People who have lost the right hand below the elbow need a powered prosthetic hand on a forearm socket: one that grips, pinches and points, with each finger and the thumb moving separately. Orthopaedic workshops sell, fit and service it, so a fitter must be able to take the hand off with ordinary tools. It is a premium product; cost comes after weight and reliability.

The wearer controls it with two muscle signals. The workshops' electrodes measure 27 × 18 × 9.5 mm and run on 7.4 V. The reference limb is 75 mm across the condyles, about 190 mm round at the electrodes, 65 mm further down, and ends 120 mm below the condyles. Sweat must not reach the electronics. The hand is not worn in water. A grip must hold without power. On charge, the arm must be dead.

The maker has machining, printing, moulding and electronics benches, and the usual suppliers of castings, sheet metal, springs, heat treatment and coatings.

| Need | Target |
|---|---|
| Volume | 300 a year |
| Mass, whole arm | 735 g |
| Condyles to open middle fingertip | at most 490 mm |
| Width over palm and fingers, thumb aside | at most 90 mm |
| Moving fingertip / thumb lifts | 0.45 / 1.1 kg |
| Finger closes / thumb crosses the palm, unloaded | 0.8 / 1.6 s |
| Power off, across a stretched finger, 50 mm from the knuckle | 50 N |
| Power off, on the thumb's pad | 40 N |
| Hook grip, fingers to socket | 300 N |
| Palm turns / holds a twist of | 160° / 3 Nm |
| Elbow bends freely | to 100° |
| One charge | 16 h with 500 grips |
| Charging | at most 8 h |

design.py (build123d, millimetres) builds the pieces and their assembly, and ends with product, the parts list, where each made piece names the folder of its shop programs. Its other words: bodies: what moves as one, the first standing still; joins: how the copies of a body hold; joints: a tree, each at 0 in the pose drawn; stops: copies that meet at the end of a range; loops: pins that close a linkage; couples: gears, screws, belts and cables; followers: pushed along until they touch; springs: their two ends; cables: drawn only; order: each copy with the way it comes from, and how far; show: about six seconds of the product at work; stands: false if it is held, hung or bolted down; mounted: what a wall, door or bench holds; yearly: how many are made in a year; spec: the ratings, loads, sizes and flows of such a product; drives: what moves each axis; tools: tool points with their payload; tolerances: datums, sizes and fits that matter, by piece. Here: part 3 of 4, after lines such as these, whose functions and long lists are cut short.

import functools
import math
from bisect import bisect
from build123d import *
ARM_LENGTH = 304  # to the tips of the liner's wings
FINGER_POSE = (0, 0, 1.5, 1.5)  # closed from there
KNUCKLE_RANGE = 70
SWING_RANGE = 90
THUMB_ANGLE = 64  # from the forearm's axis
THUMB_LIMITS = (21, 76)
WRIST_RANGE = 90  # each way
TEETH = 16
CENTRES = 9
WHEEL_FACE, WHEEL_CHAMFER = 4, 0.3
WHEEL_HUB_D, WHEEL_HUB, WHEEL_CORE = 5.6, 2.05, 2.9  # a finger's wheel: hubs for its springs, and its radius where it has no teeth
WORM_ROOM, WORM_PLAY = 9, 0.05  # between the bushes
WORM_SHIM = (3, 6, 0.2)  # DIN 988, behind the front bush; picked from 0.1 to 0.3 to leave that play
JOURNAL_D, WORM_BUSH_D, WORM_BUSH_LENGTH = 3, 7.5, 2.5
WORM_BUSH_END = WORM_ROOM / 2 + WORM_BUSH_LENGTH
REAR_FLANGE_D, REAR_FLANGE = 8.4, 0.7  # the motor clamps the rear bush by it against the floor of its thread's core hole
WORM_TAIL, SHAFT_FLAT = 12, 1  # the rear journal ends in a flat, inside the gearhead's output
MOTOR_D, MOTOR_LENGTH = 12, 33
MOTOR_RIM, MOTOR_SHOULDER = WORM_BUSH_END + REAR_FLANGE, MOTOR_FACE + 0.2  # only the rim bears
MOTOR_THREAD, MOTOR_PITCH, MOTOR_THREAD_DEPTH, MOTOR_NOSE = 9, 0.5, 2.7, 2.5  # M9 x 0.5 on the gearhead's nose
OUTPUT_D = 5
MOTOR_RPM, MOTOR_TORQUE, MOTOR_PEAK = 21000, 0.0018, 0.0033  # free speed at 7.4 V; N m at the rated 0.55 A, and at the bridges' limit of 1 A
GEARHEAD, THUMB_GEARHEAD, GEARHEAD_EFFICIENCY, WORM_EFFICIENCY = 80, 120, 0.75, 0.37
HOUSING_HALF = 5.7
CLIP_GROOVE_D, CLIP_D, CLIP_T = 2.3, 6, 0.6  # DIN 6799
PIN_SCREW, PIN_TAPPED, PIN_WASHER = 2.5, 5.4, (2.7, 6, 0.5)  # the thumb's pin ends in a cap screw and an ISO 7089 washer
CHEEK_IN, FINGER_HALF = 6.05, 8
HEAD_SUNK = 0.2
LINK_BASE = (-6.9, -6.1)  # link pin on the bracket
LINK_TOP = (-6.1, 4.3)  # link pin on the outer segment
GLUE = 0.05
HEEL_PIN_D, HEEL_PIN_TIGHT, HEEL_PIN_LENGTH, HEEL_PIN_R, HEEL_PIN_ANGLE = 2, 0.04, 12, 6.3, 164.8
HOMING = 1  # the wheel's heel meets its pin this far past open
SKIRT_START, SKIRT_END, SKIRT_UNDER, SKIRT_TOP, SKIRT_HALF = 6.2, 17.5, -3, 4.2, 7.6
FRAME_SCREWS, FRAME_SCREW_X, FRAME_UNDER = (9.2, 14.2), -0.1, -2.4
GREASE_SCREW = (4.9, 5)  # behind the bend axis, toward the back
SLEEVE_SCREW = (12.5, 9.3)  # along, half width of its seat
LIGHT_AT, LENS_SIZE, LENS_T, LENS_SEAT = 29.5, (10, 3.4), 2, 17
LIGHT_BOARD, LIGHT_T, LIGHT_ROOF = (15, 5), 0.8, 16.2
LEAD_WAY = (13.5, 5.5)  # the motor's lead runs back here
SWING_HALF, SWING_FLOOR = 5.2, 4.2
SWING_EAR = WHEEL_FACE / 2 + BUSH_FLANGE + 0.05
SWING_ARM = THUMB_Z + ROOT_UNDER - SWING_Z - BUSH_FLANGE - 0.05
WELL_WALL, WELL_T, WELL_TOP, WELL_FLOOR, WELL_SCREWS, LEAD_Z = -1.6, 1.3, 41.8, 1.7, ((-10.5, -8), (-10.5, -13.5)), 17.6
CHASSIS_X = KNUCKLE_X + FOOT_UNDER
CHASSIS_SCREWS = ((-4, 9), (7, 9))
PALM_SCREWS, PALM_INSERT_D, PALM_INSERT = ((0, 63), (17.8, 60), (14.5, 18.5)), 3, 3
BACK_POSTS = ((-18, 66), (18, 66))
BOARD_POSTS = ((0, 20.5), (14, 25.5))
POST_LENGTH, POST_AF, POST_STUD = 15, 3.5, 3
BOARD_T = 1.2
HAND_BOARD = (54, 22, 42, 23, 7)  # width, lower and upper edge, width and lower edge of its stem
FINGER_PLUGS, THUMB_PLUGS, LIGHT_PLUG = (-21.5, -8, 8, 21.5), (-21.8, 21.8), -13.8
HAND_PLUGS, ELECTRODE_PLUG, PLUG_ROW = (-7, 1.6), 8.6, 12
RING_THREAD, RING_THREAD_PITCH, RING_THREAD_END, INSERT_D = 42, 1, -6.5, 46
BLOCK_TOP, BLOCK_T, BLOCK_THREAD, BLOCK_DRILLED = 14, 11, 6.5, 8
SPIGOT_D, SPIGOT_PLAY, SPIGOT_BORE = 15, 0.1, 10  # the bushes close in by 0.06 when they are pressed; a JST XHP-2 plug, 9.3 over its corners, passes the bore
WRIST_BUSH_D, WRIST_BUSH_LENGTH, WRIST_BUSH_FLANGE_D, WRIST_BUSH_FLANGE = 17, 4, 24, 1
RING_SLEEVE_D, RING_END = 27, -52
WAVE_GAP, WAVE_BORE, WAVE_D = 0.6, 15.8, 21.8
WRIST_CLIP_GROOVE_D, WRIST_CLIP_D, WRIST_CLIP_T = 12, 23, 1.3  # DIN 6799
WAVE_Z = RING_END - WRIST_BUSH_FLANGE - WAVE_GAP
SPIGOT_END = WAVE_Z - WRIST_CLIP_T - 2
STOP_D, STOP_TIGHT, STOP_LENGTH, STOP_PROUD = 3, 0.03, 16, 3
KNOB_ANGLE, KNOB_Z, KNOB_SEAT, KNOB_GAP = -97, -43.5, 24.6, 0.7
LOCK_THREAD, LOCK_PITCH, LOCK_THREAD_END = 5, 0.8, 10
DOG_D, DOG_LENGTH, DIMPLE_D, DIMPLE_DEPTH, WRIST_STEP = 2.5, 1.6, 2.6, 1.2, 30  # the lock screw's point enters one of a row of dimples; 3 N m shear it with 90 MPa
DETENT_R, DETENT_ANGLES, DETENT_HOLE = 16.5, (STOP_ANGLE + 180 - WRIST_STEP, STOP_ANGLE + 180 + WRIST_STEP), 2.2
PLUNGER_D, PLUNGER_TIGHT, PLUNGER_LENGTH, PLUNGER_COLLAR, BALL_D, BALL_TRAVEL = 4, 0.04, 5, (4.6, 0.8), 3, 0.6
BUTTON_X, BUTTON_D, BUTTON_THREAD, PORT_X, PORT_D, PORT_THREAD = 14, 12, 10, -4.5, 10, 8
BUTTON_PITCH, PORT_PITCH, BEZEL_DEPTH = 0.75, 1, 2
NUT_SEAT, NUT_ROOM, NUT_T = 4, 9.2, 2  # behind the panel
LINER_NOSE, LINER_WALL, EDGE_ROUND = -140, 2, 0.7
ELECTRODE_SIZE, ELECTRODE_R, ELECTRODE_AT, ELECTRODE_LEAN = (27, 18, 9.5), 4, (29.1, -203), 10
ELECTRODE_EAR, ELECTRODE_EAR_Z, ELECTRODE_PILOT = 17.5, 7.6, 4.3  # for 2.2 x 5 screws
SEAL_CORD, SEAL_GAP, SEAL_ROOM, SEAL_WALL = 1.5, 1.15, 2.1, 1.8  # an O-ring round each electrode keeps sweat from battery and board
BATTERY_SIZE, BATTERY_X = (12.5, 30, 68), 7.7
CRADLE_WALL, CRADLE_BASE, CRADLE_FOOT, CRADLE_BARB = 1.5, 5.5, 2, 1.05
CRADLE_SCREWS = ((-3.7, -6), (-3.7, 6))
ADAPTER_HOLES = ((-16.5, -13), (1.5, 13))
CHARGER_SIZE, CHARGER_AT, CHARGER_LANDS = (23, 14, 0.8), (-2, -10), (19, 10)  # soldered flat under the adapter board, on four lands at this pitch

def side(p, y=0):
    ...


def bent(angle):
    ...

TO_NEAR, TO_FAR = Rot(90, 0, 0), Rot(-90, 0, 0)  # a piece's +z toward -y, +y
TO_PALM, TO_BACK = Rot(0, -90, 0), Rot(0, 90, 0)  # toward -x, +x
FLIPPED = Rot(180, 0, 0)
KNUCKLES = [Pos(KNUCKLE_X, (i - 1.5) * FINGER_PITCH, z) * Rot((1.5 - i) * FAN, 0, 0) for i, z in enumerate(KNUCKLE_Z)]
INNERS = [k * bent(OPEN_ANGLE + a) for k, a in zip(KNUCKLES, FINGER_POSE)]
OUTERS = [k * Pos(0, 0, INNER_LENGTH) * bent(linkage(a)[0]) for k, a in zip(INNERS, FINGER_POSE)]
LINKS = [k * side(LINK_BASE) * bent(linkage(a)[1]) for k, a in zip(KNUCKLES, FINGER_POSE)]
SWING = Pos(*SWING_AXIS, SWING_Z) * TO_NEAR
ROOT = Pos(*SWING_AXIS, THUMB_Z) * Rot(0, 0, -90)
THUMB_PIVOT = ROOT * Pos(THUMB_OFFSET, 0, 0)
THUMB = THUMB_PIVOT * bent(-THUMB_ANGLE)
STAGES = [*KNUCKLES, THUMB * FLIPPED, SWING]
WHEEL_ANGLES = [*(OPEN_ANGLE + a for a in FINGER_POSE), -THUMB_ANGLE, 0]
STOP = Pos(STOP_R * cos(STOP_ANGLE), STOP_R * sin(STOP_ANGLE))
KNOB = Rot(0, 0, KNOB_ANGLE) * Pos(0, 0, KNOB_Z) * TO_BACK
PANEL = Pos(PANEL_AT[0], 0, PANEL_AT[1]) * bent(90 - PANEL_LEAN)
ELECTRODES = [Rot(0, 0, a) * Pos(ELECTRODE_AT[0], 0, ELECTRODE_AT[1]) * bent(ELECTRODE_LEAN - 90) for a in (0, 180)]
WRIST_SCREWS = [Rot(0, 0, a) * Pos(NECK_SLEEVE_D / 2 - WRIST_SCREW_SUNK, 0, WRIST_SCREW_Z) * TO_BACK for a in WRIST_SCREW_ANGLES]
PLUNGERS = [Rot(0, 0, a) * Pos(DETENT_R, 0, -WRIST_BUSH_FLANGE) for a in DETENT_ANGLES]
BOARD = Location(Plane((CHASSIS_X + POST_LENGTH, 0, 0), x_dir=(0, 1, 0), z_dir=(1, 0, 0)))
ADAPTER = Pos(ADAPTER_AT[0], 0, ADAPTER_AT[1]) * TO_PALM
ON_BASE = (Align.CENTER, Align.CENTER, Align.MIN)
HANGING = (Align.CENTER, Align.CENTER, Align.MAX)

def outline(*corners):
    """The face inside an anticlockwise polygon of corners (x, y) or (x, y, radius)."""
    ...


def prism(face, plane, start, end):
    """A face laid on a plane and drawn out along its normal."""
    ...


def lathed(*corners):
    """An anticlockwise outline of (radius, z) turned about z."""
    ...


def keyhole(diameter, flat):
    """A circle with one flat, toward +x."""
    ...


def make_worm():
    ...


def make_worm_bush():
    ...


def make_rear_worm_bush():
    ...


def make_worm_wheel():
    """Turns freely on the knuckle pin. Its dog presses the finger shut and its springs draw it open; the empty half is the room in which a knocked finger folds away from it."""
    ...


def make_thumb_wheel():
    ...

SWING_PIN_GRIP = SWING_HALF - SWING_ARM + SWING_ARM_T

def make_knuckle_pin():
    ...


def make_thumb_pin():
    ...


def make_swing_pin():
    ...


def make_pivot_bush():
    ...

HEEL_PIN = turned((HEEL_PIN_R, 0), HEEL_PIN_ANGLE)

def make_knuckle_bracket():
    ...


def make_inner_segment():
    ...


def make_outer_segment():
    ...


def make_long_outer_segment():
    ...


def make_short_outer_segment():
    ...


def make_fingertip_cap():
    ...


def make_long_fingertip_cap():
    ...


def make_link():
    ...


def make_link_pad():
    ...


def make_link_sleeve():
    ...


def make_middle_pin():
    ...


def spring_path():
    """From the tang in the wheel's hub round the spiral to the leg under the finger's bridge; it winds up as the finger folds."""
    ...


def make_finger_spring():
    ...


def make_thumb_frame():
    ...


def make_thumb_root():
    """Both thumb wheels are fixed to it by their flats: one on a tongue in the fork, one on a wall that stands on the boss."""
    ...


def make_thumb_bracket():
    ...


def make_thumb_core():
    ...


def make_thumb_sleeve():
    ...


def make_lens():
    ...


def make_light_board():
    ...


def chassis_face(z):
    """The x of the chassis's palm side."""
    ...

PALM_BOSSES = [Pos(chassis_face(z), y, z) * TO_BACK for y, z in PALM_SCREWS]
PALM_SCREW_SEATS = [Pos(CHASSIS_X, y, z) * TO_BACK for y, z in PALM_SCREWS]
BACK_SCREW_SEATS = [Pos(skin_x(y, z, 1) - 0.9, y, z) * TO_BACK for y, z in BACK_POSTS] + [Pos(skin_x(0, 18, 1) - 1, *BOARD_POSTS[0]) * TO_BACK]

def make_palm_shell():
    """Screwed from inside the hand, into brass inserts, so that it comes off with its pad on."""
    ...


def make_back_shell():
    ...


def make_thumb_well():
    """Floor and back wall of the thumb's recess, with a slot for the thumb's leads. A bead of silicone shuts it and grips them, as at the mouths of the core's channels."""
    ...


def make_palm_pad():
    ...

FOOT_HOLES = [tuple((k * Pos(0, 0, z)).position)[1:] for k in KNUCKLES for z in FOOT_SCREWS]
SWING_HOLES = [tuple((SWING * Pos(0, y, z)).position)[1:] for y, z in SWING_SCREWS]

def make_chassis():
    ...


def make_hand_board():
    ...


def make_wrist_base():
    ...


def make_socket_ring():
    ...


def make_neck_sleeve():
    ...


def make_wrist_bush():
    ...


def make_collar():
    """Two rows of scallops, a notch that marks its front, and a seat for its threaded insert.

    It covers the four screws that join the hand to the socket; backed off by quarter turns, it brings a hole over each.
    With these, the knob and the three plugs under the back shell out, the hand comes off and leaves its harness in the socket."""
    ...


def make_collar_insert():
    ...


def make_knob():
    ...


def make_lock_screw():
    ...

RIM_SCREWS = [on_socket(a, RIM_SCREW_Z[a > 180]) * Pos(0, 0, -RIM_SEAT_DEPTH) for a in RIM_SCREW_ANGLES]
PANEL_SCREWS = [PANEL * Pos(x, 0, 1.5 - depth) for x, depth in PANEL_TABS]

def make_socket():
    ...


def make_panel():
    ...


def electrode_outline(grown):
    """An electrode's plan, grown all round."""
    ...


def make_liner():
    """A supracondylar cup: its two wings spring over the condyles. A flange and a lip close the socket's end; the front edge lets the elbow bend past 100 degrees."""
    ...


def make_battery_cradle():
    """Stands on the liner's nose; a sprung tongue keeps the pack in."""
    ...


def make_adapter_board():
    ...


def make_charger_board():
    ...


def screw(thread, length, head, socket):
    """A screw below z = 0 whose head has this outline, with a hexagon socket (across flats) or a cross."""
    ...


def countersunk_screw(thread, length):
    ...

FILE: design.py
@functools.cache
def pan_screw(thread, length, head_d, head):
    return screw(thread, length, ((thread / 2, 0), (head_d / 2, 0), (head_d / 2, head, 0.45 * head)), 0)


def cap_screw(thread, length, head_d, socket):
    return screw(thread, length, ((thread / 2, 0), (head_d / 2, 0), (head_d / 2, thread, 0.25)), socket)


def ring(bore, outside, height):
    with BuildPart() as part:
        Cylinder(outside / 2, height, align=ON_BASE)
        Hole(bore / 2)
    return part.part


def e_clip(groove, outside, thickness):
    with BuildPart() as clip:
        add(ring(groove, outside, thickness))
        add(prism(outline((0, -0.42 * groove), (outside, -0.62 * groove), (outside, 0.62 * groove), (0, 0.42 * groove)), Plane.XY, 0, thickness), mode=Mode.SUBTRACT)
    return clip.part


def make_gearmotor():
    """Encoder, motor and gearhead; the threaded nose ends in a rim that clamps the worm's rear bush."""
    r, nose, rim, bore = MOTOR_D / 2, MOTOR_NOSE, MOTOR_SHOULDER - MOTOR_RIM, OUTPUT_D / 2 + 0.02
    with BuildPart() as motor:
        add(lathed((0, -MOTOR_LENGTH), (r, -MOTOR_LENGTH, 0.5), (r, -29.3), (r - 0.3, -29), (r, -28.7), (r, -11.3), (r - 0.3, -11), (r, -10.7), (r, 0),
                   (MOTOR_THREAD / 2, 0), (MOTOR_THREAD / 2, nose), (REAR_FLANGE_D / 2 - 0.05, nose), (REAR_FLANGE_D / 2 - 0.05, rim), (bore, rim), (bore, -5), (0, -5)))
    return motor.part


def make_motor_shaft():
    """The gearhead's output, with a flatted socket for the worm's tail."""
    end = MOTOR_SHOULDER - MOTOR_RIM - 0.2
    with BuildPart() as shaft:
        add(lathed((0, -4.9), (OUTPUT_D / 2, -4.9), (OUTPUT_D / 2, end), (0, end)))
        add(prism(keyhole(JOURNAL_D, SHAFT_FLAT), Plane.XY, MOTOR_SHOULDER - WORM_TAIL - 0.3, end), mode=Mode.SUBTRACT)
    return shaft.part


def make_plunger():
    r, (collar_d, collar), bore = (PLUNGER_D + PLUNGER_TIGHT) / 2, PLUNGER_COLLAR, BALL_D / 2 + 0.03
    end = collar - PLUNGER_LENGTH
    with BuildPart() as plunger:
        add(lathed((0, end), (r, end, 0.4), (r, 0), (collar_d / 2, 0), (collar_d / 2, collar), (bore, collar), (bore, end + 0.4), (0, end + 0.4)))
    return plunger.part


def make_palm_insert():
    with BuildPart() as insert:
        Cylinder(PALM_INSERT_D / 2, PALM_INSERT, align=HANGING)
        Hole(1)
    return insert.part


def make_post():
    with BuildPart() as post:
        with BuildSketch():
            RegularPolygon(POST_AF / 2, 6, major_radius=False)
        extrude(amount=POST_LENGTH)
        Cylinder(1, POST_STUD, align=HANGING)
        with Locations((0, 0, POST_LENGTH)):
            Hole(1, 8)
    return post.part


def header(ways, pitch, depth, height, upright):
    """A keyed wire-to-board header with its plug in; the plug points along +y, or up."""
    with BuildPart() as part:
        Box((ways + 1) * pitch, depth, height, align=ON_BASE)
        with Locations((0, 0, height) if upright else (0, depth / 2 + 1, 0.2)):
            Box(ways * pitch + 0.6, depth - 1.6 if upright else 2, 2.5 if upright else height - 0.4, align=ON_BASE)
    return part.part


def make_button():
    with BuildPart() as button:
        r = BUTTON_THREAD / 2
        add(lathed((0, -9), (r - 1, -9), (r - 1, -6), (r, -6), (r, 0), (BUTTON_D / 2, 0), (BUTTON_D / 2, 1.6, 0.3), (r + 0.2, 1.6), (r + 0.2, 0.6), (r - 0.4, 0.6), (r - 0.4, 2.1, 0.6), (0, 2.1)))
    return button.part


def make_charging_port():
    with BuildPart() as port:
        add(lathed((0, -13), (3.25, -13), (3.25, -8), (PORT_THREAD / 2, -8), (PORT_THREAD / 2, 0), (PORT_D / 2, 0), (PORT_D / 2, 2), (2.85, 2), (2.85, -7), (1, -7), (1, 1, 0.5), (0, 1)))
    return port.part


def panel_nut(thread, across):
    with BuildPart() as nut:
        with BuildSketch():
            RegularPolygon(across / 2, 6, major_radius=False)
            Circle(thread / 2, mode=Mode.SUBTRACT)
        extrude(amount=NUT_T)
    return nut.part


def make_electrode():
    with BuildPart() as electrode:
        with BuildSketch():
            add(electrode_outline(0))
        extrude(amount=ELECTRODE_SIZE[2] - 0.5)
        with GridLocations(8.5, 1, 3, 1):
            Box(5, 12, 0.5, align=HANGING)
        with BuildSketch(Plane.XY.offset(ELECTRODE_EAR_Z)):
            SlotCenterToCenter(2 * ELECTRODE_EAR, 5.4)
            with GridLocations(2 * ELECTRODE_EAR, 1, 2, 1):
                Circle(1.2, mode=Mode.SUBTRACT)
        extrude(amount=1.3)
    return electrode.part


def make_electrode_seal():
    with BuildPart() as seal:
        path = electrode_outline(SEAL_GAP / 2).outer_wire()
        with BuildSketch(Plane(path @ 0, z_dir=path % 0)):
            Circle(SEAL_CORD / 2)
        sweep(path=path)
    return seal.part


def make_battery():
    with BuildPart() as battery:
        with BuildSketch():
            RectangleRounded(*BATTERY_SIZE[:2], 2)
        extrude(amount=BATTERY_SIZE[2])
    return battery.part


# ================================================================ where the small parts sit
WHEELS = [stage * bent(a) * TO_NEAR for stage, a in zip(STAGES, WHEEL_ANGLES)]
WORM_AXES = [stage * Pos(CENTRES, 0, 0) for stage in STAGES]
WORMS = [axis * Rot(0, 0, -TEETH * a) for axis, a in zip(WORM_AXES, WHEEL_ANGLES)]
BOTH_EARS = (Pos(0, -HOUSING_HALF, 0) * TO_NEAR, Pos(0, HOUSING_HALF, 0) * TO_FAR)
BOTH_CHEEKS = (Pos(0, HEAD_SUNK - FINGER_HALF, 0) * TO_NEAR, Pos(0, FINGER_HALF - HEAD_SUNK, 0) * TO_FAR)
BUSHES = [*(p * ear for p in (*KNUCKLES, THUMB, *OUTERS) for ear in BOTH_EARS), SWING * Pos(0, SWING_EAR, 0) * TO_NEAR, SWING * Pos(0, SWING_ARM, 0) * TO_FAR]
KNUCKLE_PINS = [p * Pos(0, -FINGER_HALF, 0) * TO_NEAR for p in INNERS]
THUMB_PIN = THUMB_PIVOT * Pos(0, FINGER_HALF, 0) * TO_FAR
THUMB_PIN_END = THUMB_PIVOT * Pos(0, -FINGER_HALF - 0.05, 0) * TO_NEAR
SWING_PIN = SWING * Pos(0, SWING_HALF, 0) * TO_FAR
CLIPS = [p * Pos(0, 0, -grip - 0.1 - CLIP_T) for p, grip in (*((p, 2 * FINGER_HALF) for p in KNUCKLE_PINS), (SWING_PIN, SWING_PIN_GRIP))]
LINK_PINS = [*(k * side(LINK_BASE) for k in KNUCKLES), *(o * side(LINK_TOP) for o in OUTERS)]
SPRINGS = [k * bent(a) * Pos(0, y * (WHEEL_FACE + WHEEL_HUB - 0.1) / 2, 0) * TO_NEAR for k, a in zip(KNUCKLES, FINGER_POSE) for y in (-1, 1)]
BALLS = [p * Pos(0, 0, WRIST_BUSH_FLANGE - math.sqrt(BALL_D**2 - DETENT_HOLE**2) / 2) for p in PLUNGERS]
LIGHT = THUMB * Pos(LIGHT_ROOF - GLUE - LIGHT_T, 0, LIGHT_AT) * TO_BACK
CRADLE = Pos(BATTERY_X, 0, LINER_NOSE)
ON_BOARD, ON_ADAPTER = BOARD * Pos(0, 0, BOARD_T), ADAPTER * Pos(0, 0, BOARD_T)
SH_DEPTH, SH_HEIGHT, XH_DEPTH, XH_HEIGHT = 4.25, 2.9, 5.75, 7
PLUG_INSET = 3.3  # the board's edge to the middle of a header
MOTOR_PLUGS = [*(ON_BOARD * Pos(y, HAND_BOARD[2] - PLUG_INSET) for y in FINGER_PLUGS), *(ON_BOARD * Pos(y, HAND_BOARD[1] + PLUG_INSET) * Rot(0, 0, 180) for y in THUMB_PLUGS)]
LIGHT_PLUG_AT = ON_BOARD * Pos(LIGHT_PLUG, HAND_BOARD[1] + PLUG_INSET) * Rot(0, 0, 180)
HAND_PLUGS_AT = [ON_BOARD * Pos(y, PLUG_ROW) for y in HAND_PLUGS]
# On the adapter board, x toward the hand: button, charging port and the two electrodes; harness; battery
SIGNAL_SPOTS, HARNESS_SPOT, BATTERY_SPOT = ((-9, 12), (-9, -6), (-16, -4), (-16, 7)), (16, 8.25), (16, -9.5)
SIGNAL_PLUGS = [*(ON_ADAPTER * Pos(*p) * Rot(0, 0, -90) for p in SIGNAL_SPOTS), ON_BOARD * Pos(ELECTRODE_PLUG, PLUG_ROW) * Rot(0, 0, 90)]
HARNESS_PLUG_AT, BATTERY_PLUG_AT = (ON_ADAPTER * Pos(*p) * Rot(0, 0, -90) for p in (HARNESS_SPOT, BATTERY_SPOT))
WRIST = Pos(0, 0, ARM_LENGTH)

if __name__ == "__main__":
    bracket, inner, outer, link, link_pad, cap = make_knuckle_bracket(), make_inner_segment(), make_outer_segment(), make_link(), make_link_pad(), make_fingertip_cap()
    worm, wheel, motor, shaft, bush, spring = make_worm(), make_worm_wheel(), make_gearmotor(), make_motor_shaft(), make_pivot_bush(), make_finger_spring()
    knuckle_pin, middle_pin, sleeve, clip = make_knuckle_pin(), make_middle_pin(), make_link_sleeve(), e_clip(CLIP_GROOVE_D, CLIP_D, CLIP_T)
    worm_bush, rear_bush, thumb_wheel, seal = make_worm_bush(), make_rear_worm_bush(), make_thumb_wheel(), make_electrode_seal()
    wrist_bush, post, electrode, palm_insert = make_wrist_bush(), make_post(), make_electrode(), make_palm_insert()
    motor_plug, signal_plug, hand_plug = header(6, 1, SH_DEPTH, SH_HEIGHT, False), header(3, 1, SH_HEIGHT, SH_DEPTH, True), header(2, 2.5, XH_DEPTH, XH_HEIGHT, True)
    tapping = pan_screw(2.2, 6.5, 4.2, 1.8)
    assembly = Compound(children=[
        WRIST * make_socket(),  # Socket-1
        WRIST * make_liner(),  # Liner-1
        *[WRIST * p * pan_screw(3.5, 9.5, 6.6, 2.9) for p in RIM_SCREWS],  # Rim screw
        *[WRIST * p * electrode for p in ELECTRODES],  # Electrode
        *[WRIST * p * Pos(0, 0, ELECTRODE_EAR_Z - SEAL_ROOM / 2) * seal for p in ELECTRODES],  # Electrode seal
        *[WRIST * p * Pos(x, 0, ELECTRODE_EAR_Z + 1.3) * pan_screw(2.2, 5, 4.2, 1.8) for p in ELECTRODES for x in (-ELECTRODE_EAR, ELECTRODE_EAR)],  # Electrode screw
        WRIST * CRADLE * make_battery_cradle(),  # Battery cradle-1
        *[WRIST * CRADLE * Pos(*p, CRADLE_FOOT) * tapping for p in CRADLE_SCREWS],  # Cradle screw
        WRIST * CRADLE * Pos(0, 0, CRADLE_BASE) * make_battery(),  # Battery-1
        WRIST * ADAPTER * make_adapter_board(),  # Adapter board-1
        WRIST * ADAPTER * Pos(*CHARGER_AT) * Rot(0, 180, 0) * make_charger_board(),  # Charger board-1
        *[WRIST * ON_ADAPTER * Pos(*hole) * tapping for hole in ADAPTER_HOLES],  # Adapter screw
        WRIST * PANEL * make_panel(),  # Panel-1
        *[WRIST * p * tapping for p in PANEL_SCREWS],  # Panel screw
        WRIST * PANEL * Pos(BUTTON_X, 0, -BEZEL_DEPTH) * make_button(),  # Power button-1
        WRIST * PANEL * Pos(PORT_X, 0, -BEZEL_DEPTH) * make_charging_port(),  # Charging port-1
        WRIST * PANEL * Pos(BUTTON_X, 0, -NUT_SEAT - NUT_T) * panel_nut(BUTTON_THREAD, 12),  # Button nut-1
        WRIST * PANEL * Pos(PORT_X, 0, -NUT_SEAT - NUT_T) * panel_nut(PORT_THREAD, 10),  # Port nut-1
        WRIST * make_socket_ring(),  # Socket ring-1
        WRIST * make_neck_sleeve(),  # Neck sleeve-1
        *[WRIST * p * countersunk_screw(3, 8) for p in WRIST_SCREWS],  # Wrist screw
        *[WRIST * p * make_plunger() for p in PLUNGERS],  # Plunger
        *[WRIST * p * Sphere(BALL_D / 2) for p in BALLS],  # Plunger ball
        *[WRIST * p * wrist_bush for p in (Pos(0, 0, -WRIST_BUSH_FLANGE), Pos(0, 0, RING_END) * FLIPPED)],  # Wrist bush
        WRIST * make_collar(),  # Collar-1
        WRIST * make_collar_insert(),  # Collar insert-1
        WRIST * KNOB * Pos(0, 0, KNOB_SEAT) * make_knob(),  # Knob-1
        WRIST * KNOB * Pos(0, 0, (SPIGOT_D - SPIGOT_PLAY) / 2) * make_lock_screw(),  # Lock screw-1
        WRIST * make_wrist_base(),  # Wrist base-1
        WRIST * STOP * Pos(0, 0, -STOP_PROUD) * Cylinder(STOP_D / 2, STOP_LENGTH, align=ON_BASE),  # Stop pin-1
        WRIST * Pos(0, 0, WAVE_Z + 0.05) * ring(WAVE_BORE, WAVE_D, WAVE_GAP - 0.1),  # Wave washer-1
        WRIST * Pos(0, 0, WAVE_Z - WRIST_CLIP_T) * e_clip(WRIST_CLIP_GROOVE_D, WRIST_CLIP_D, WRIST_CLIP_T),  # Wrist clip-1
        WRIST * make_chassis(),  # Chassis-1
        *[WRIST * Pos(chassis_face(z), y, z) * TO_PALM * countersunk_screw(3, 10) for y, z in CHASSIS_SCREWS],  # Chassis screw
        *[WRIST * Pos(CHASSIS_X, y, z) * TO_BACK * post for y, z in BACK_POSTS + BOARD_POSTS],  # Post
        WRIST * BOARD * make_hand_board(),  # Hand board-1
        WRIST * ON_BOARD * Pos(*BOARD_POSTS[1]) * pan_screw(2, 5, 4, 1.6),  # Board screw-1
        *[WRIST * p * motor_plug for p in MOTOR_PLUGS],  # Motor plug
        *[WRIST * p * signal_plug for p in SIGNAL_PLUGS],  # Signal plug
        WRIST * LIGHT_PLUG_AT * header(2, 1, SH_DEPTH, SH_HEIGHT, False),  # Light plug-1
        *[WRIST * p * hand_plug for p in HAND_PLUGS_AT],  # Hand plug
        WRIST * HARNESS_PLUG_AT * header(6, 2.5, XH_HEIGHT, XH_DEPTH, False),  # Harness plug-1
        WRIST * BATTERY_PLUG_AT * header(5, 2.5, XH_HEIGHT, XH_DEPTH, False),  # Battery plug-1
        WRIST * make_thumb_well(),  # Thumb well-1
        *[WRIST * Pos(*p, BLOCK_TOP + WELL_FLOOR) * countersunk_screw(2, 5) for p in WELL_SCREWS],  # Well screw
        WRIST * make_palm_shell(),  # Palm shell-1
        *[WRIST * p * palm_insert for p in PALM_BOSSES],  # Palm insert
        *[WRIST * p * pan_screw(2, 6, 4, 1.6) for p in PALM_SCREW_SEATS[:2]],  # Palm screw
        WRIST * PALM_SCREW_SEATS[2] * pan_screw(2, 8, 4, 1.6),  # Long palm screw-1
        WRIST * make_back_shell(),  # Back shell-1
        *[WRIST * p * countersunk_screw(2, 16) for p in BACK_SCREW_SEATS[:2]],  # Back screw
        WRIST * BACK_SCREW_SEATS[2] * countersunk_screw(2, 25),  # Long back screw-1
        WRIST * make_palm_pad(),  # Palm pad-1
        *[WRIST * k * bracket for k in KNUCKLES],  # Knuckle bracket
        *[WRIST * Pos(chassis_face(z), y, z) * TO_PALM * countersunk_screw(2, 10) for y, z in FOOT_HOLES + SWING_HOLES],  # Bracket screw
        *[WRIST * p * inner for p in INNERS],  # Inner segment
        *[WRIST * p * outer for p in OUTERS[::2]],  # Outer segment
        WRIST * OUTERS[1] * make_long_outer_segment(),  # Long outer segment-1
        WRIST * OUTERS[3] * make_short_outer_segment(),  # Short outer segment-1
        *[WRIST * p * cap for p in OUTERS[::2]],  # Fingertip cap
        WRIST * OUTERS[1] * make_long_fingertip_cap(),  # Long fingertip cap-1
        *[WRIST * p * link for p in LINKS],  # Link
        *[WRIST * p * link_pad for p in LINKS],  # Link pad
        *[WRIST * p * TO_NEAR * sleeve for p in LINK_PINS],  # Link sleeve
        *[WRIST * p * Pos(0, HEAD_SUNK - HOUSING_HALF, 0) * TO_NEAR * countersunk_screw(2, 10) for p in LINK_PINS],  # Link screw
        *[WRIST * p * TO_NEAR * middle_pin for p in OUTERS],  # Middle pin
        *[WRIST * p * cheek * countersunk_screw(2, 6) for p in OUTERS for cheek in BOTH_CHEEKS],  # Pivot screw
        *[WRIST * p * spring for p in SPRINGS],  # Finger spring
        *[WRIST * p * bush for p in BUSHES],  # Pivot bush
        *[WRIST * p * knuckle_pin for p in KNUCKLE_PINS],  # Knuckle pin
        WRIST * THUMB_PIN * make_thumb_pin(),  # Thumb pin-1
        WRIST * THUMB_PIN_END * ring(*PIN_WASHER),  # Pin washer-1
        WRIST * THUMB_PIN_END * Pos(0, 0, PIN_WASHER[2]) * cap_screw(PIN_SCREW, 5, 4.5, 2),  # Pin screw-1
        WRIST * SWING_PIN * make_swing_pin(),  # Swing pin-1
        *[WRIST * p * clip for p in CLIPS],  # Pin clip
        *[WRIST * k * side(HEEL_PIN) * TO_NEAR * Cylinder((HEEL_PIN_D + HEEL_PIN_TIGHT) / 2, HEEL_PIN_LENGTH) for k in KNUCKLES],  # Heel pin
        *[WRIST * p * wheel for p in WHEELS[:4]],  # Worm wheel
        *[WRIST * p * thumb_wheel for p in WHEELS[4:]],  # Thumb wheel
        *[WRIST * p * worm for p in WORMS],  # Worm
        *[WRIST * p * Pos(0, 0, WORM_ROOM / 2) * worm_bush for p in WORM_AXES],  # Worm bush
        *[WRIST * p * FLIPPED * Pos(0, 0, WORM_ROOM / 2) * rear_bush for p in WORM_AXES],  # Rear worm bush
        *[WRIST * p * Pos(0, 0, WORM_BUSH_END - WORM_SHIM[2]) * ring(*WORM_SHIM) for p in WORM_AXES],  # Worm shim
        *[WRIST * p * Pos(0, 0, -MOTOR_SHOULDER) * motor for p in WORM_AXES[:4]],  # Gearmotor
        *[WRIST * p * Pos(0, 0, -MOTOR_SHOULDER) * shaft for p in WORMS[:4]],  # Motor shaft
        *[WRIST * p * Pos(0, 0, -MOTOR_SHOULDER) * motor for p in WORM_AXES[4:]],  # Thumb gearmotor
        *[WRIST * p * Pos(0, 0, -MOTOR_SHOULDER) * shaft for p in WORMS[4:]],  # Thumb motor shaft
        WRIST * SWING * make_thumb_bracket(),  # Thumb bracket-1
        WRIST * ROOT * make_thumb_root(),  # Thumb root-1
        WRIST * THUMB * FLIPPED * make_thumb_frame(),  # Thumb frame-1
        WRIST * THUMB * FLIPPED * side(GREASE_SCREW, HOUSING_HALF - HEAD_SUNK) * TO_FAR * countersunk_screw(2, 3),  # Grease screw-1
        WRIST * THUMB * make_thumb_core(),  # Thumb core-1
        *[WRIST * THUMB * side((t, FRAME_SCREW_X), y * SKIRT_HALF) * way * countersunk_screw(2, 6) for t in FRAME_SCREWS for y, way in ((-1, TO_NEAR), (1, TO_FAR))],  # Core screw
        WRIST * THUMB * make_thumb_sleeve(),  # Thumb sleeve-1
        WRIST * THUMB * side((SLEEVE_SCREW[0], CENTRES), -SLEEVE_SCREW[1]) * TO_NEAR * pan_screw(1.4, 3, 2.6, 1),  # Sleeve screw-1
        WRIST * LIGHT * make_light_board(),  # Light board-1
        WRIST * THUMB * Pos(LENS_SEAT, 0, LIGHT_AT) * TO_BACK * make_lens(),  # Lens-1
    ])


# ================================================================ the product
def at(place, *point):
    return [round(v, 3) for v in (WRIST * place * Pos(*point)).position]


def way(place, *direction):
    return [round(v, 4) for v in (place * Pos(*direction)).position - place.position]


def made(material, finish, **more):
    return {"material": material, "finish": finish, **more}


def thread(male, d, pitch, start, end):
    return {"male": male, "d": d, "pitch": pitch, "from": list(start), "to": list(end)}


def gearmotor(ratio):
    return (f"coreless DC gear motor 12 x 33, 7.4 V, 0.55 A rated and limited to 1 A, planetary {ratio}:1, {MOTOR_RPM / ratio:.0f} rpm, "
            f"{MOTOR_TORQUE * ratio * GEARHEAD_EFFICIENCY:.3f} Nm rated, with magnetic encoder")


ALLOY, BRIGHT, BLACK, CREAM, RUBBER = "aluminium 7075-T6", "aluminium", "black anodised", "#d9ccab paint", "black rubber"
GEAR_STEEL = "case-hardening steel 16MnCr5"
MADE = {
    "Socket": made("PA12", CREAM), "Liner": made("PA12", "white plastic"), "Battery cradle": made("PA12", "white plastic"),
    "Panel": made("PA12", "#8c7a68 paint"),
    "Adapter board": made("FR4", "green plastic"), "Hand board": made("FR4", "black plastic"), "Light board": made("FR4", "green plastic"),
    "Socket ring": made("aluminium 6061-T6", BRIGHT, threads=[thread(True, RING_THREAD, RING_THREAD_PITCH, (0, 0, -WRIST_BUSH_FLANGE), (0, 0, RING_THREAD_END)),
                                                            thread(False, LOCK_THREAD, LOCK_PITCH, *((KNOB * Pos(0, 0, d / 2)).position for d in (RING_SLEEVE_D, WRIST_BUSH_D)))]),
    "Collar": made("PA12", CREAM), "Collar insert": made("aluminium 6061-T6", BRIGHT, threads=[thread(False, RING_THREAD, RING_THREAD_PITCH, (0, 0, 0), (0, 0, RING_THREAD_END))]),
    "Lock screw": made("brass C360", "brass", threads=[thread(True, LOCK_THREAD, LOCK_PITCH, (0, 0, 0), (0, 0, LOCK_THREAD_END))]),
    "Wrist bush": made("acetal (POM)", "white plastic"), "Knob": made("acetal (POM)", "black plastic"), "Wrist base": made(ALLOY, BLACK),
    "Chassis": made(ALLOY, BLACK), "Palm shell": made("PA12", "#0a0a0c paint"), "Back shell": made("PA12", "#0a0a0c paint"), "Palm pad": made("rubber NBR", RUBBER),
    "Knuckle bracket": made(ALLOY, BRIGHT), "Inner segment": made(ALLOY, BRIGHT), "Outer segment": made(ALLOY, BRIGHT), "Long outer segment": made(ALLOY, BRIGHT),
    "Short outer segment": made(ALLOY, BRIGHT), "Link": made(ALLOY, BRIGHT), "Link pad": made("rubber NBR", RUBBER), "Fingertip cap": made("rubber NBR", RUBBER),
    "Long fingertip cap": made("rubber NBR", RUBBER), "Link sleeve": made("phosphor bronze", "bronze"), "Pivot bush": made("phosphor bronze", "bronze"),
    "Middle pin": made("stainless steel 303", "stainless steel"),
    **{name: made("stainless steel 420", "stainless steel") for name in ("Knuckle pin", "Swing pin", "Thumb pin")},  # from quenched and tempered bar
    "Finger spring": made("spring steel", "steel", flexible=True), "Worm wheel": made(GEAR_STEEL, "blackened steel"), "Worm": made(GEAR_STEEL, "steel"),
    "Thumb bracket": made(ALLOY, BLACK), "Thumb root": made(ALLOY, BRIGHT), "Thumb frame": made(ALLOY, BLACK), "Thumb core": made("PA12", "black plastic"),
    "Thumb well": made("PA12", "black plastic"), "Thumb sleeve": made("silicone", RUBBER), "Lens": made("acrylic", "#a9b8ff plastic"),
    "Thumb wheel": made(GEAR_STEEL, "blackened steel"), "Worm bush": made("phosphor bronze", "bronze"), "Charger board": made("FR4", "green plastic"),
    "Rear worm bush": made("phosphor bronze", "bronze"), "Neck sleeve": made("aluminium 6061-T6", BRIGHT),
}
BOUGHT = {
    **{name: {"bought": "TAPPING 2.2x6.5"} for name in ("Adapter screw", "Cradle screw", "Panel screw")}, "Rim screw": {"bought": "TAPPING 3.5x9.5"}, "Electrode screw": {"bought": "TAPPING 2.2x5"},
    **{name: {"bought": "ISO10642 M2x6", "finish": "stainless steel"} for name in ("Pivot screw", "Core screw")},
    "Palm screw": {"bought": "ISO7045 M2x6"}, "Long palm screw": {"bought": "ISO7045 M2x8"}, "Palm insert": {"bought": "INSERT M2x3"},
    "Wrist screw": {"bought": "ISO10642 M3x8"}, "Chassis screw": {"bought": "ISO10642 M3x10", "finish": "blackened steel"}, "Bracket screw": {"bought": "ISO10642 M2x10", "finish": "blackened steel"},
    "Link screw": {"bought": "ISO10642 M2x10", "finish": "stainless steel"}, "Board screw": {"bought": "ISO7045 M2x5"},
    "Back screw": {"bought": "ISO10642 M2x16", "finish": "blackened steel"}, "Long back screw": {"bought": "ISO10642 M2x25", "finish": "blackened steel"},
    "Sleeve screw": {"bought": "thread-forming pan screw 1.4 x 3", "finish": "stainless steel", "threads": [thread(True, 1.4, -0.45, (0, 0, 0), (0, 0, -3))]},
    "Pin screw": {"bought": "ISO4762 M2.5x5", "finish": "stainless steel"}, "Pin washer": {"bought": "ISO7089 M2.5", "finish": "stainless steel"},
    "Grease screw": {"bought": "ISO10642 M2x3", "finish": "stainless steel"},
    "Stop pin": {"bought": "hardened dowel pin 3 m6 x 16, ISO 8734", "material": "hardened steel", "finish": "steel"},
    "Wave washer": {"bought": "wave spring washer 15.8 x 21.8 x 0.2, 1.6 free", "material": "spring steel", "finish": "blackened steel"},

    "Wrist clip": {"bought": "DIN6799 12"}, "Pin clip": {"bought": "DIN6799 2.3"},
    "Worm shim": {"bought": "shim washer 3 x 6 x 0.2, DIN 988", "material": "spring steel", "finish": "steel"},
    **{name: {"bought": "press-in spring ball plunger 4 x 5, ball 3, 2.5 to 6 N over 0.8", "finish": "stainless steel", "grams": grams} for name, grams in (("Plunger", 0.2), ("Plunger ball", 0.1))},
    "Heel pin": {"bought": "coiled spring pin 2 x 12, ISO 8748", "material": "spring steel", "finish": "blackened steel"},
    **{name: {"bought": gearmotor(ratio), "finish": "steel", "grams": 18, "threads": [thread(True, MOTOR_THREAD, MOTOR_PITCH, (0, 0, 0), (0, 0, MOTOR_NOSE))]}
       for name, ratio in (("Gearmotor", GEARHEAD), ("Thumb gearmotor", THUMB_GEARHEAD))},
    **{name: {"bought": gearmotor(ratio), "finish": "steel", "grams": 1} for name, ratio in (("Motor shaft", GEARHEAD), ("Thumb motor shaft", THUMB_GEARHEAD))},
    "Post": {"bought": "hexagon standoff M2 x 15, male and female", "material": "brass", "finish": "brass",
             "threads": [thread(True, 2, 0.4, (0, 0, 0), (0, 0, -POST_STUD)), thread(False, 2, 0.4, (0, 0, POST_LENGTH), (0, 0, POST_LENGTH - 8))]},
    "Motor plug": {"bought": "JST SH 6-way header with plug, 1 A a contact", "finish": "white plastic", "grams": 0.2},
    "Light plug": {"bought": "JST SH 2-way header with plug, 1 A a contact", "finish": "white plastic", "grams": 0.1},
    "Signal plug": {"bought": "JST SH 3-way upright header with plug, 1 A a contact", "finish": "white plastic", "grams": 0.1},
    "Hand plug": {"bought": "JST XH 2-way upright header with plug, 3 A a contact", "finish": "white plastic", "grams": 1},
    "Harness plug": {"bought": "JST XH 6-way header with plug, 3 A a contact", "finish": "white plastic", "grams": 1},
    "Battery plug": {"bought": "JST XH 5-way header with plug, 3 A a contact", "finish": "white plastic", "grams": 0.7},
    "Well screw": {"bought": "ISO10642 M2x5", "finish": "blackened steel"},
    "Power button": {"bought": "latching push-button switch, M10 x 0.75, 12 V 0.1 A", "finish": "#a98a62 plastic", "grams": 3, "threads": [thread(True, BUTTON_THREAD, BUTTON_PITCH, (0, 0, 0), (0, 0, -6))]},
    **{name: {"bought": f"panel nut M{size} x {pitch}, 2 thick", "material": "brass", "finish": "steel", "threads": [thread(False, size, pitch, (0, 0, 0), (0, 0, NUT_T))]}
       for name, size, pitch in (("Button nut", BUTTON_THREAD, BUTTON_PITCH), ("Port nut", PORT_THREAD, PORT_PITCH))},
    "Charging port": {"bought": "JACK 5.5x2.1", "finish": "steel"},
    "Electrode": {"bought": "myoelectric electrode 27 x 18 x 9.5 with amplifier, 7.4 V 1 mA", "finish": "dark grey plastic", "grams": 4.4},
    "Electrode seal": {"bought": "O-ring 26 x 1.5, silicone 50 Shore", "material": "silicone", "finish": RUBBER},
    "Battery": {"bought": "lithium-polymer battery pack 2S 7.4 V 1300 mAh 7 C with protection board and thermistor", "finish": "blue plastic", "grams": 57},
}
HERE = Pos()
FINGERS = ("index", "middle", "ring", "little")
AXES = (*(f"{f} knuckle" for f in FINGERS), "thumb bend", "thumb swing")
OUTER_COPIES = ("Outer segment-1", "Long outer segment-1", "Outer segment-2", "Short outer segment-1")
CAP_COPIES = ("Fingertip cap-1", "Long fingertip cap-1", "Fingertip cap-2")  # the little finger's blade is bare
HOUSINGS = (*(f"Knuckle bracket-{n}" for n in (1, 2, 3, 4)), "Thumb frame-1", "Thumb bracket-1")
STAGE_BODIES = ("hand",) * 4 + ("thumb", "hand")
MOTORS = [*([f"Gearmotor-{n}", f"Motor shaft-{n}"] for n in (1, 2, 3, 4)), *([f"Thumb gearmotor-{n}", f"Thumb motor shaft-{n}"] for n in (1, 2))]
WHEEL_COPIES = (*(f"Worm wheel-{n}" for n in (1, 2, 3, 4)), "Thumb wheel-1", "Thumb wheel-2")
WORM_BEARINGS = ("Worm shim", "Worm bush", "Rear worm bush")
RATIOS = (*(GEARHEAD,) * 4, *(THUMB_GEARHEAD,) * 2)


def copies(name, *numbers):
    return [f"{name}-{n}" for n in numbers]


def pair(name, n, first=0):
    return copies(name, first + 2 * n - 1, first + 2 * n)


def hinge(name, on, moves, place, axis, **more):
    return {"name": name, "type": "hinge", "on": on, "moves": moves, "at": at(place, 0, 0, 0), "axis": way(place, *axis), **more}


HAND_BOARD_PLUGS = [*copies("Motor plug", *range(1, 7)), "Light plug-1", *pair("Hand plug", 1), "Signal plug-5"]
bodies = {
    "socket": ["Socket-1"],
    "knob": ["Knob-1", "Lock screw-1"],
    "hand": ["Wrist base-1", "Stop pin-1", "Wrist clip-1", "Wave washer-1", "Chassis-1", "Hand board-1", "Board screw-1", *HAND_BOARD_PLUGS, "Palm shell-1",
             "Back shell-1", "Long back screw-1", "Palm pad-1", "Thumb well-1", "Thumb bracket-1", *HOUSINGS[:4], *pair("Chassis screw", 1), *pair("Back screw", 1),
             *pair("Well screw", 1), *copies("Post", 1, 2, 3, 4), *copies("Bracket screw", *range(1, 12)),
             *copies("Palm insert", 1, 2, 3), *pair("Palm screw", 1), "Long palm screw-1",
             *copies("Link sleeve", 1, 2, 3, 4), *copies("Link screw", 1, 2, 3, 4), *copies("Pivot bush", *range(1, 9), 19, 20),
             *copies("Heel pin", 1, 2, 3, 4), *copies("Gearmotor", 1, 2, 3, 4), "Thumb gearmotor-2", *(copy for name in WORM_BEARINGS for copy in copies(name, 1, 2, 3, 4, 6))],
    "thumb root": ["Thumb root-1", "Swing pin-1", "Pin clip-5", "Thumb pin-1", "Pin washer-1", "Pin screw-1", *pair("Thumb wheel", 1)],
    "thumb": ["Thumb frame-1", "Grease screw-1", "Thumb core-1", "Thumb sleeve-1", "Sleeve screw-1", "Light board-1", "Lens-1", "Thumb gearmotor-1", *copies("Core screw", 1, 2, 3, 4),
              *pair("Pivot bush", 5), *(f"{name}-5" for name in WORM_BEARINGS)],
}
UNLOCKED = 360 * math.ceil((DOG_LENGTH + 0.5) / LOCK_PITCH)
joints = [
    {**hinge("wrist lock", "socket", "knob", KNOB, (0, 0, 1), range=[0, 360 * math.ceil((RING_SLEEVE_D - SPIGOT_D) / 2 / LOCK_PITCH)]), "type": "screw", "pitch": LOCK_PITCH, "comes_out": True},
    hinge("wrist", "socket", "hand", HERE, (0, 0, 1), range=[-WRIST_RANGE, WRIST_RANGE], after={"wrist lock": UNLOCKED}, holds_by=["Lock screw-1", "Wrist base-1"]),
    hinge("thumb swing", "hand", "thumb root", SWING, (0, -1, 0), range=[0, SWING_RANGE]),
    hinge("thumb bend", "thumb root", "thumb", THUMB_PIVOT, (0, -1, 0), range=[THUMB_ANGLE - THUMB_LIMITS[1], THUMB_ANGLE - THUMB_LIMITS[0]]),
]
# A finger's knuckle is its wheel. The wheel presses the finger shut and holds what it grips; the springs turn with it and keep the hook on its dog, so it drives the finger open too.
FOLD_RANGE = KNUCKLE_RANGE + 1.8
loops, couples, springs, followers = [], [], [], []
fixed_tip, moving_tip = spring_path().positions((0, 1))
stops = [{"joint": "wrist", "at": end, "between": ["Stop pin-1", "Socket ring-1"]} for end in (-WRIST_RANGE, WRIST_RANGE)]
for n, (name, pose) in enumerate(zip(FINGERS, FINGER_POSE), 1):
    bodies[f"{name} wheel"] = [f"Worm wheel-{n}", *pair("Finger spring", n)]
    bodies[f"{name} inner"] = [f"Inner segment-{n}", f"Knuckle pin-{n}", f"Pin clip-{n}", f"Middle pin-{n}", *pair("Pivot screw", n)]
    bodies[f"{name} outer"] = [OUTER_COPIES[n - 1], *CAP_COPIES[n - 1:n], f"Link sleeve-{n + 4}", f"Link screw-{n + 4}", *pair("Pivot bush", n, 10)]
    bodies[f"{name} link"] = [f"Link-{n}", f"Link pad-{n}"]
    joints += [hinge(f"{name} knuckle", "hand", f"{name} wheel", KNUCKLES[n - 1], (0, -1, 0), range=[-HOMING / 2 - pose, KNUCKLE_RANGE - pose]),
               hinge(f"{name} fold", f"{name} wheel", f"{name} inner", KNUCKLES[n - 1], (0, -1, 0), range=[0, FOLD_RANGE - pose]),
               hinge(f"{name} middle joint", f"{name} inner", f"{name} outer", OUTERS[n - 1], (0, -1, 0)),
               hinge(f"{name} link", "hand", f"{name} link", LINKS[n - 1], (0, -1, 0))]
    loops.append({"between": [f"{name} link", f"{name} outer"], "at": at(LINK_PINS[n + 3], 0, 0, 0), "axis": way(KNUCKLES[n - 1], 0, 1, 0)})
    followers.append({"joint": f"{name} fold", "between": [f"Inner segment-{n}", f"Worm wheel-{n}"], "toward": -1})
    springs += [{"copy": f"Finger spring-{k}", "from": [f"{name} wheel", at(SPRINGS[k - 1], *fixed_tip)], "to": [f"{name} inner", at(SPRINGS[k - 1], *moving_tip)]} for k in (2 * n - 1, 2 * n)]
for n, place in enumerate(BALLS, 1):
    bodies[f"detent ball {n}"] = [f"Plunger ball-{n}"]
    joints.append({**hinge(f"wrist detent {n}", "socket", f"detent ball {n}", place, (0, 0, -1), range=[0, BALL_TRAVEL]), "type": "slide"})
    followers.append({"joint": f"wrist detent {n}", "between": [f"Plunger ball-{n}", "Wrist base-1"], "toward": -1})
for n, axis in enumerate(AXES, 1):
    bodies[f"{axis} worm"] = [f"Worm-{n}", MOTORS[n - 1][1]]
    joints.append(hinge(f"{axis} worm", STAGE_BODIES[n - 1], f"{axis} worm", WORM_AXES[n - 1], (0, 0, 1)))
    couples.append({"follows": f"{axis} worm", "drive": axis, "ratio": -TEETH, "between": [f"Worm-{n}", WHEEL_COPIES[n - 1]]})

# The gearmotors and every screw that goes into metal take medium thread locker; each mesh and its bushes are filled with an extreme-pressure grease with molybdenum sulphide (DIN 51825 KPF2K).
joins = [
    *([f"Pivot bush-{k + 1}", host, "press"] for k, host in enumerate(h for h in (*HOUSINGS[:5], *OUTER_COPIES, HOUSINGS[5]) for _ in range(2))),
    *([f"Pin clip-{n}", pin, "snap"] for n, pin in enumerate((*copies("Knuckle pin", 1, 2, 3, 4), "Swing pin-1"), 1)),
    *([f"Knuckle pin-{n}", f"Inner segment-{n}", "press"] for n in (1, 2, 3, 4)), ["Thumb pin-1", "Thumb root-1", "press"],
    *([f"Heel pin-{n}", HOUSINGS[n - 1], "press"] for n in (1, 2, 3, 4)),
    *([cap, segment, "glue"] for cap, segment in zip(CAP_COPIES, OUTER_COPIES)),
    *([f"Link pad-{n}", f"Link-{n}", "glue"] for n in (1, 2, 3, 4)),
    *([plug, "Hand board-1", "solder"] for plug in HAND_BOARD_PLUGS),
    *([plug, "Adapter board-1", "solder"] for plug in (*copies("Signal plug", 1, 2, 3, 4), "Harness plug-1", "Battery plug-1", "Charger board-1")),
    *([insert, "Palm shell-1", "press"] for insert in copies("Palm insert", 1, 2, 3)),  # melted in with a hot tip
    *([bush, "Socket ring-1", "press"] for bush in (*pair("Wrist bush", 1), *pair("Plunger", 1))), ["Neck sleeve-1", "Socket-1", "glue"],
    ["Stop pin-1", "Wrist base-1", "press"], ["Wrist clip-1", "Wrist base-1", "snap"], ["Lock screw-1", "Knob-1", "press"], ["Battery-1", "Battery cradle-1", "snap"],
    ["Collar insert-1", "Collar-1", "glue"], ["Palm pad-1", "Palm shell-1", "glue"], ["Light board-1", "Thumb core-1", "glue"], ["Lens-1", "Thumb core-1", "glue"], ["Thumb sleeve-1", "Thumb core-1", "press"],
]


def put(names, place=HERE, direction=(0, 0, 1), travel=20):
    return {"put": [names] if isinstance(names, str) else names, "from": way(place, *direction), "travel": travel}


def guided(name, place, *moves):
    return {"put": [name], "path": [way(place, *move) for move in moves]}


def group(name, first, *steps):
    return {"group": name, "steps": [{"put": [first]}, *steps]}


NEAR, FAR, PALM, BACK, DOWN = (0, -1, 0), (0, 1, 0), (-1, 0, 0), (1, 0, 0), (0, 0, -1)


def drive_steps(n):
    """Shim, front bush, worm, rear bush and gearmotor go into a housing from behind."""
    return [put(names, STAGES[n - 1], DOWN, 40) for names in (f"Worm shim-{n}", f"Worm bush-{n}", f"Worm-{n}", f"Rear worm bush-{n}", MOTORS[n - 1])]


def bush_steps(first):
    return [put(f"Pivot bush-{k}", BUSHES[k - 1], travel=6) for k in (first, first + 1)]


def finger_steps(n):
    knuckle, inner, outer, link = KNUCKLES[n - 1], INNERS[n - 1], OUTERS[n - 1], LINKS[n - 1]
    return [
        group(f"link {n}", f"Link-{n}", put(f"Link pad-{n}", link, PALM, 14), put(copies("Link sleeve", n, n + 4), link, NEAR, 6)),
        group(f"tip {n}", OUTER_COPIES[n - 1], *bush_steps(2 * n + 9), *(put(cap, outer, PALM, 16) for cap in CAP_COPIES[n - 1:n]),
              put(f"@link {n}", link, DOWN, 15), put(f"Link screw-{n + 4}", outer, NEAR, 14), put(f"Middle pin-{n}", outer, NEAR, 16)),
        group(f"digit {n}", f"Inner segment-{n}", put(f"@tip {n}", inner, travel=50), *(put(s, outer, d, 8) for s, d in zip(pair("Pivot screw", n), (NEAR, FAR)))),
        group(f"sprung wheel {n}", f"Worm wheel-{n}", *(put(s, knuckle, d, 4) for s, d in zip(pair("Finger spring", n), (NEAR, FAR)))),
        group(f"finger {n}", HOUSINGS[n - 1], *bush_steps(2 * n - 1), *drive_steps(n), put(f"@sprung wheel {n}", knuckle, PALM, 18), put(f"Heel pin-{n}", knuckle, FAR, 14),
              guided(f"@digit {n}", inner, (0, 0, 4), (-26, 0, 0)), put(f"Knuckle pin-{n}", knuckle, NEAR, 20), put(f"Pin clip-{n}", CLIPS[n - 1], PALM, 8), put(f"Link screw-{n}", knuckle, NEAR, 14)),
    ]


order = [
    *(step for n in (1, 2, 3, 4) for step in finger_steps(n)),
    group("lit core", "Thumb core-1", guided("Light board-1", THUMB, (-3, 0, 0), (0, 0, -36))),
    group("thumb", "Thumb frame-1", *bush_steps(9), *drive_steps(5), put("Grease screw-1", THUMB, NEAR, 6), put("@lit core", THUMB, travel=42), put(copies("Core screw", 1, 3), THUMB, NEAR, 10),
          put(copies("Core screw", 2, 4), THUMB, FAR, 10), put("Thumb sleeve-1", THUMB, travel=80), put("Sleeve screw-1", THUMB, NEAR, 6), put("Lens-1", THUMB, BACK, 5),
          put("Thumb wheel-1", THUMB, PALM, 16), put("Thumb root-1", ROOT, PALM, 25), put("Thumb pin-1", THUMB, FAR, 22), put("Pin washer-1", THUMB, NEAR, 4),
          put("Pin screw-1", THUMB, NEAR, 8)),
    group("thumb unit", "Thumb bracket-1", guided("Pivot bush-19", SWING, (0, -3, 0), (-10, 0, 0)), guided("Pivot bush-20", SWING, (0, 3, 0), (-10, 0, 0)), *drive_steps(6),
          put("Thumb wheel-2", SWING, PALM, 14), put("@thumb", SWING, PALM, 30), put("Swing pin-1", SWING, FAR, 30), put("Pin clip-5", CLIPS[4], PALM, 12)),
    group("mechanism", "Chassis-1", *(put(f"@finger {n}", direction=BACK, travel=70) for n in (1, 2, 3, 4)), put("@thumb unit", direction=NEAR, travel=60),
          put(copies("Bracket screw", *range(1, 12)), direction=PALM, travel=10), put(copies("Post", 1, 2, 3, 4), direction=BACK, travel=25)),
    group("hand board", "Hand board-1", put(HAND_BOARD_PLUGS, BOARD, travel=12)),
    group("palm", "Palm shell-1", put(copies("Palm insert", 1, 2, 3), direction=BACK, travel=6), put("Palm pad-1", direction=PALM, travel=35)),
    group("spigot", "Wrist base-1", put("Stop pin-1", travel=20)),
    group("wrist", "Socket ring-1", put("Wrist bush-1", travel=8), put("Wrist bush-2", direction=DOWN, travel=8), *(put([f"Plunger-{n}", f"Plunger ball-{n}"], travel=8) for n in (1, 2)),
          put("@spigot", travel=60), put("Wave washer-1", direction=DOWN, travel=6), put("Wrist clip-1", direction=PALM, travel=25)),
    group("panel", "Panel-1", put(["Power button-1", "Charging port-1"], PANEL, travel=18), put(["Button nut-1", "Port nut-1"], PANEL, DOWN, 14)),
    group("collar", "Collar-1", put("Collar insert-1", travel=8)),
    group("knob", "Knob-1", put("Lock screw-1", KNOB, DOWN, 10)),
    group("adapter", "Adapter board-1", put([*copies("Signal plug", 1, 2, 3, 4), "Harness plug-1", "Battery plug-1"], ADAPTER, travel=10), put("Charger board-1", ADAPTER, DOWN, 8)),
    group("liner", "Liner-1", *(step for n, place in enumerate(ELECTRODES, 1)
                               for step in (put(f"Electrode seal-{n}", place, travel=6), put(f"Electrode-{n}", place, travel=14), put(pair("Electrode screw", n), place, travel=8))),
          put("Battery cradle-1", travel=10), put(pair("Cradle screw", 1), travel=80), put("Battery-1", travel=75), put("@adapter", ADAPTER, travel=10),
          put(pair("Adapter screw", 1), ADAPTER, travel=10)),
    {"put": ["Socket-1"]}, put("Neck sleeve-1", travel=22),
    guided("@panel", PANEL, (0, 0, -13), (-200, 0, 0)), put(pair("Panel screw", 1), PANEL, travel=12),
    put("@wrist", travel=55), *(put(f"Wrist screw-{n}", place, travel=12) for n, place in enumerate(WRIST_SCREWS, 1)),
    put("@collar", travel=36), put("@knob", KNOB, travel=22),
    put("Thumb well-1", travel=10), put(pair("Well screw", 1), travel=8),
    put("@mechanism", direction=PALM, travel=45), put(pair("Chassis screw", 1), direction=PALM, travel=14),
    put("@hand board", direction=BACK, travel=25), put("Board screw-1", direction=BACK, travel=8),
    put("@palm", direction=PALM, travel=40), put([*pair("Palm screw", 1), "Long palm screw-1"], direction=BACK, travel=30),
    put("Back shell-1", direction=BACK, travel=40), put([*pair("Back screw", 1), "Long back screw-1"], direction=BACK, travel=28),
    put("@liner", direction=DOWN, travel=172), *(put(f"Rim screw-{n}", place, travel=8) for n, place in enumerate(RIM_SCREWS, 1)),
]


def cable(d, colour, *points):
    return {"d": d, "finish": f"{colour} rubber", "through": [[on, at(place, *spot), way(place, *heading)] for on, place, spot, heading in points]}


def into(on, plug, depth, height, aside=0):
    """The last point of a lead that enters a lying plug."""
    return (on, plug, (aside, depth / 2 + 2, height / 2), NEAR)


def into_signal_plug(n, aside=0):
    return ("socket", SIGNAL_PLUGS[n], (-aside, 0, SH_DEPTH + 2.5), DOWN)


def harness_core(k, colour, plug, spot):
    """From its plug on the hand board through the wrist, and round a loop beside the battery to the adapter board."""
    y, start = 1.15 * k, (plug * Pos(*spot)).position
    in_hand = (((15.8, (start.Y + y) / 2, 8.1), DOWN), ((11.7, y, 4.1), PALM), ((4, y, 4.1), PALM), ((0, y, 0), DOWN))
    in_socket = (((0, y, SPIGOT_END), DOWN), ((3.7, y, -60.6), BACK), ((15.7, y, -60.6), BACK), ((20.2, y, -65.1), DOWN), ((25.5, y, -125), DOWN), ((21.8, y, -128.7), PALM),
                 ((18.1, y, -125), UP), ((18.1, y, -66), UP), ((14.4, y, -62.3), PALM), ((-3, HARNESS_SPOT[1] - 2 + 1.8 * k, -62.8), PALM))
    return cable(1.1 if colour in ("red", "black") else 0.8, colour, ("hand", plug, spot, UP), *(("hand", HERE, *p) for p in in_hand), *(("socket", HERE, *p) for p in in_socket),
                 into("socket", HARNESS_PLUG_AT, XH_HEIGHT, XH_DEPTH, -2.5 * k))


def panel_loop(n, hand):
    """A panel lead's way round a loop beside the liner, into its plug."""
    loop = (((-20, 13 * hand, -104), DOWN), ((-24, 15.5 * hand, -150), (-0.12, 0.08 * hand, -1)), ((-26.3, 17 * hand, -168), DOWN), ((-23.6, 21.2 * hand, -172.5), (0.65, 0.76 * hand, 0)),
            ((-19.6, 24.4 * hand, -168), UP), ((-18.4, 20.6 * hand, -146), (0.05, -0.25 * hand, 1)), ((-17.5, SIGNAL_SPOTS[n][1], -111.2), UP))
    return (*(("socket", HERE, *p) for p in loop), into_signal_plug(n))


UP, MOTOR_END = (0, 0, 1), MOTOR_SHOULDER + MOTOR_LENGTH
LIGHT_LOOP = (((-21, -19), FAR), ((-21, -11.5), FAR), ((-16.5, -7), BACK), ((-12, -11.5), NEAR), ((-12, -15), NEAR), ((-8.5, -18.5), BACK))
RIBBON = (-0.7, 0, 0.7)  # the three cores of an electrode's lead
BOARD_LEAD_X = CHASSIS_X + POST_LENGTH + BOARD_T + SH_HEIGHT / 2
HARNESS_STARTS = (*((colour, plug, (y, 0, XH_HEIGHT + 2.5)) for plug in HAND_PLUGS_AT for colour, y in (("red", -1.25), ("black", 1.25))),
                  *((colour, SIGNAL_PLUGS[4], (y, 0, SH_DEPTH + 2.5)) for colour, y in (("yellow", 1), ("white", -1))))
# Rails: 7.4 V from the pack (9 A at most), through the battery plug, a 7 A fuse and the adapter board's MOSFET, which the power button works,
#   so that the button cuts all drives; 6 A at most go on through the harness, on two cores for each pole.
#   3.3 V, 0.1 A at most, from the hand board's regulator feeds the controller, the light and, through a switch that is on only while a motor runs, the encoders.
#   At rest the arm draws 35 mA: with 500 grips of 0.5 mAh the pack lasts 30 hours, and it charges overnight.
# Charging: an insulated medical adapter of 15 V feeds the charger board's LT3652 (8.4 V, 0.3 A, from any 12 to 30 V), which watches the pack's thermistor
#   through the battery plug's fifth core. The plug opens the port's break contact, which is the button's return: while it is in, drives and electrodes are dead.
# Six gearmotors: each on an H-bridge of 4 A transistors, switched by diagonals with dead time. The controller ends each pulse at 1 A on the shunt; the winding alone
#   would allow 1.1 A on a full pack, which the teeth bear. Each lead has two cores for the winding and four for the encoder.
#   The controller reads the pack's voltage: at 6.8 V the light warns, and at 6.4 V the hand will only open. The worms lock themselves: there are no brakes.
# Electrodes: 7.4 V and signal by three cores to the adapter board; both signals reach the controller's ADC through the harness.
# Light: a controller output, by two cores. Both of the thumb's leads lie in a loop on the well's floor, 10 mm longer than its furthest reach asks.
# Button and charging port: a lead of two cores and one of three. Their loops and the harness's let the liner be drawn out until the adapter board's plugs are in reach.
cables = [
    *(cable(1.2, "black", ("hand", axis, (2.6, 0, -MOTOR_END), DOWN), into("hand", plug, SH_DEPTH, SH_HEIGHT)) for axis, plug in zip(WORM_AXES[:4], MOTOR_PLUGS)),
    cable(1.2, "black", ("thumb", THUMB, (CENTRES - 0.6, -0.7, MOTOR_END), UP), ("thumb", THUMB, (10.5, 2.3, MOTOR_END + 4.1), (0.68, 0.73, 0)), ("thumb", THUMB, (*LEAD_WAY, MOTOR_END), DOWN),
          ("thumb", THUMB, (*LEAD_WAY, 0), DOWN), ("thumb", THUMB, (LEAD_WAY[0] + 0.5, LEAD_WAY[1], -6), DOWN),
          ("hand", HERE, (-13.3, -19.5, LEAD_Z - 0.2), (-0.6, 0.8, 0)), ("hand", HERE, (-16.5, -12, LEAD_Z), FAR),
          ("hand", HERE, (-10.8, -6.3, LEAD_Z), BACK), ("hand", HERE, (-5, -12, LEAD_Z), NEAR),
          ("hand", HERE, (-5, -18.1, LEAD_Z), NEAR), ("hand", HERE, (-1.2, THUMB_PLUGS[0], LEAD_Z - 0.1), BACK), into("hand", MOTOR_PLUGS[4], SH_DEPTH, SH_HEIGHT)),
    cable(1.2, "black", ("hand", WORM_AXES[5], (0, -MOTOR_D / 2, 2 - MOTOR_END), NEAR), ("hand", HERE, (-5.4, THUMB_PLUGS[1], 19), DOWN),
          ("hand", HERE, (-1.4, THUMB_PLUGS[1], 15), BACK), ("hand", HERE, (BOARD_LEAD_X, THUMB_PLUGS[1], 19), UP), into("hand", MOTOR_PLUGS[5], SH_DEPTH, SH_HEIGHT)),
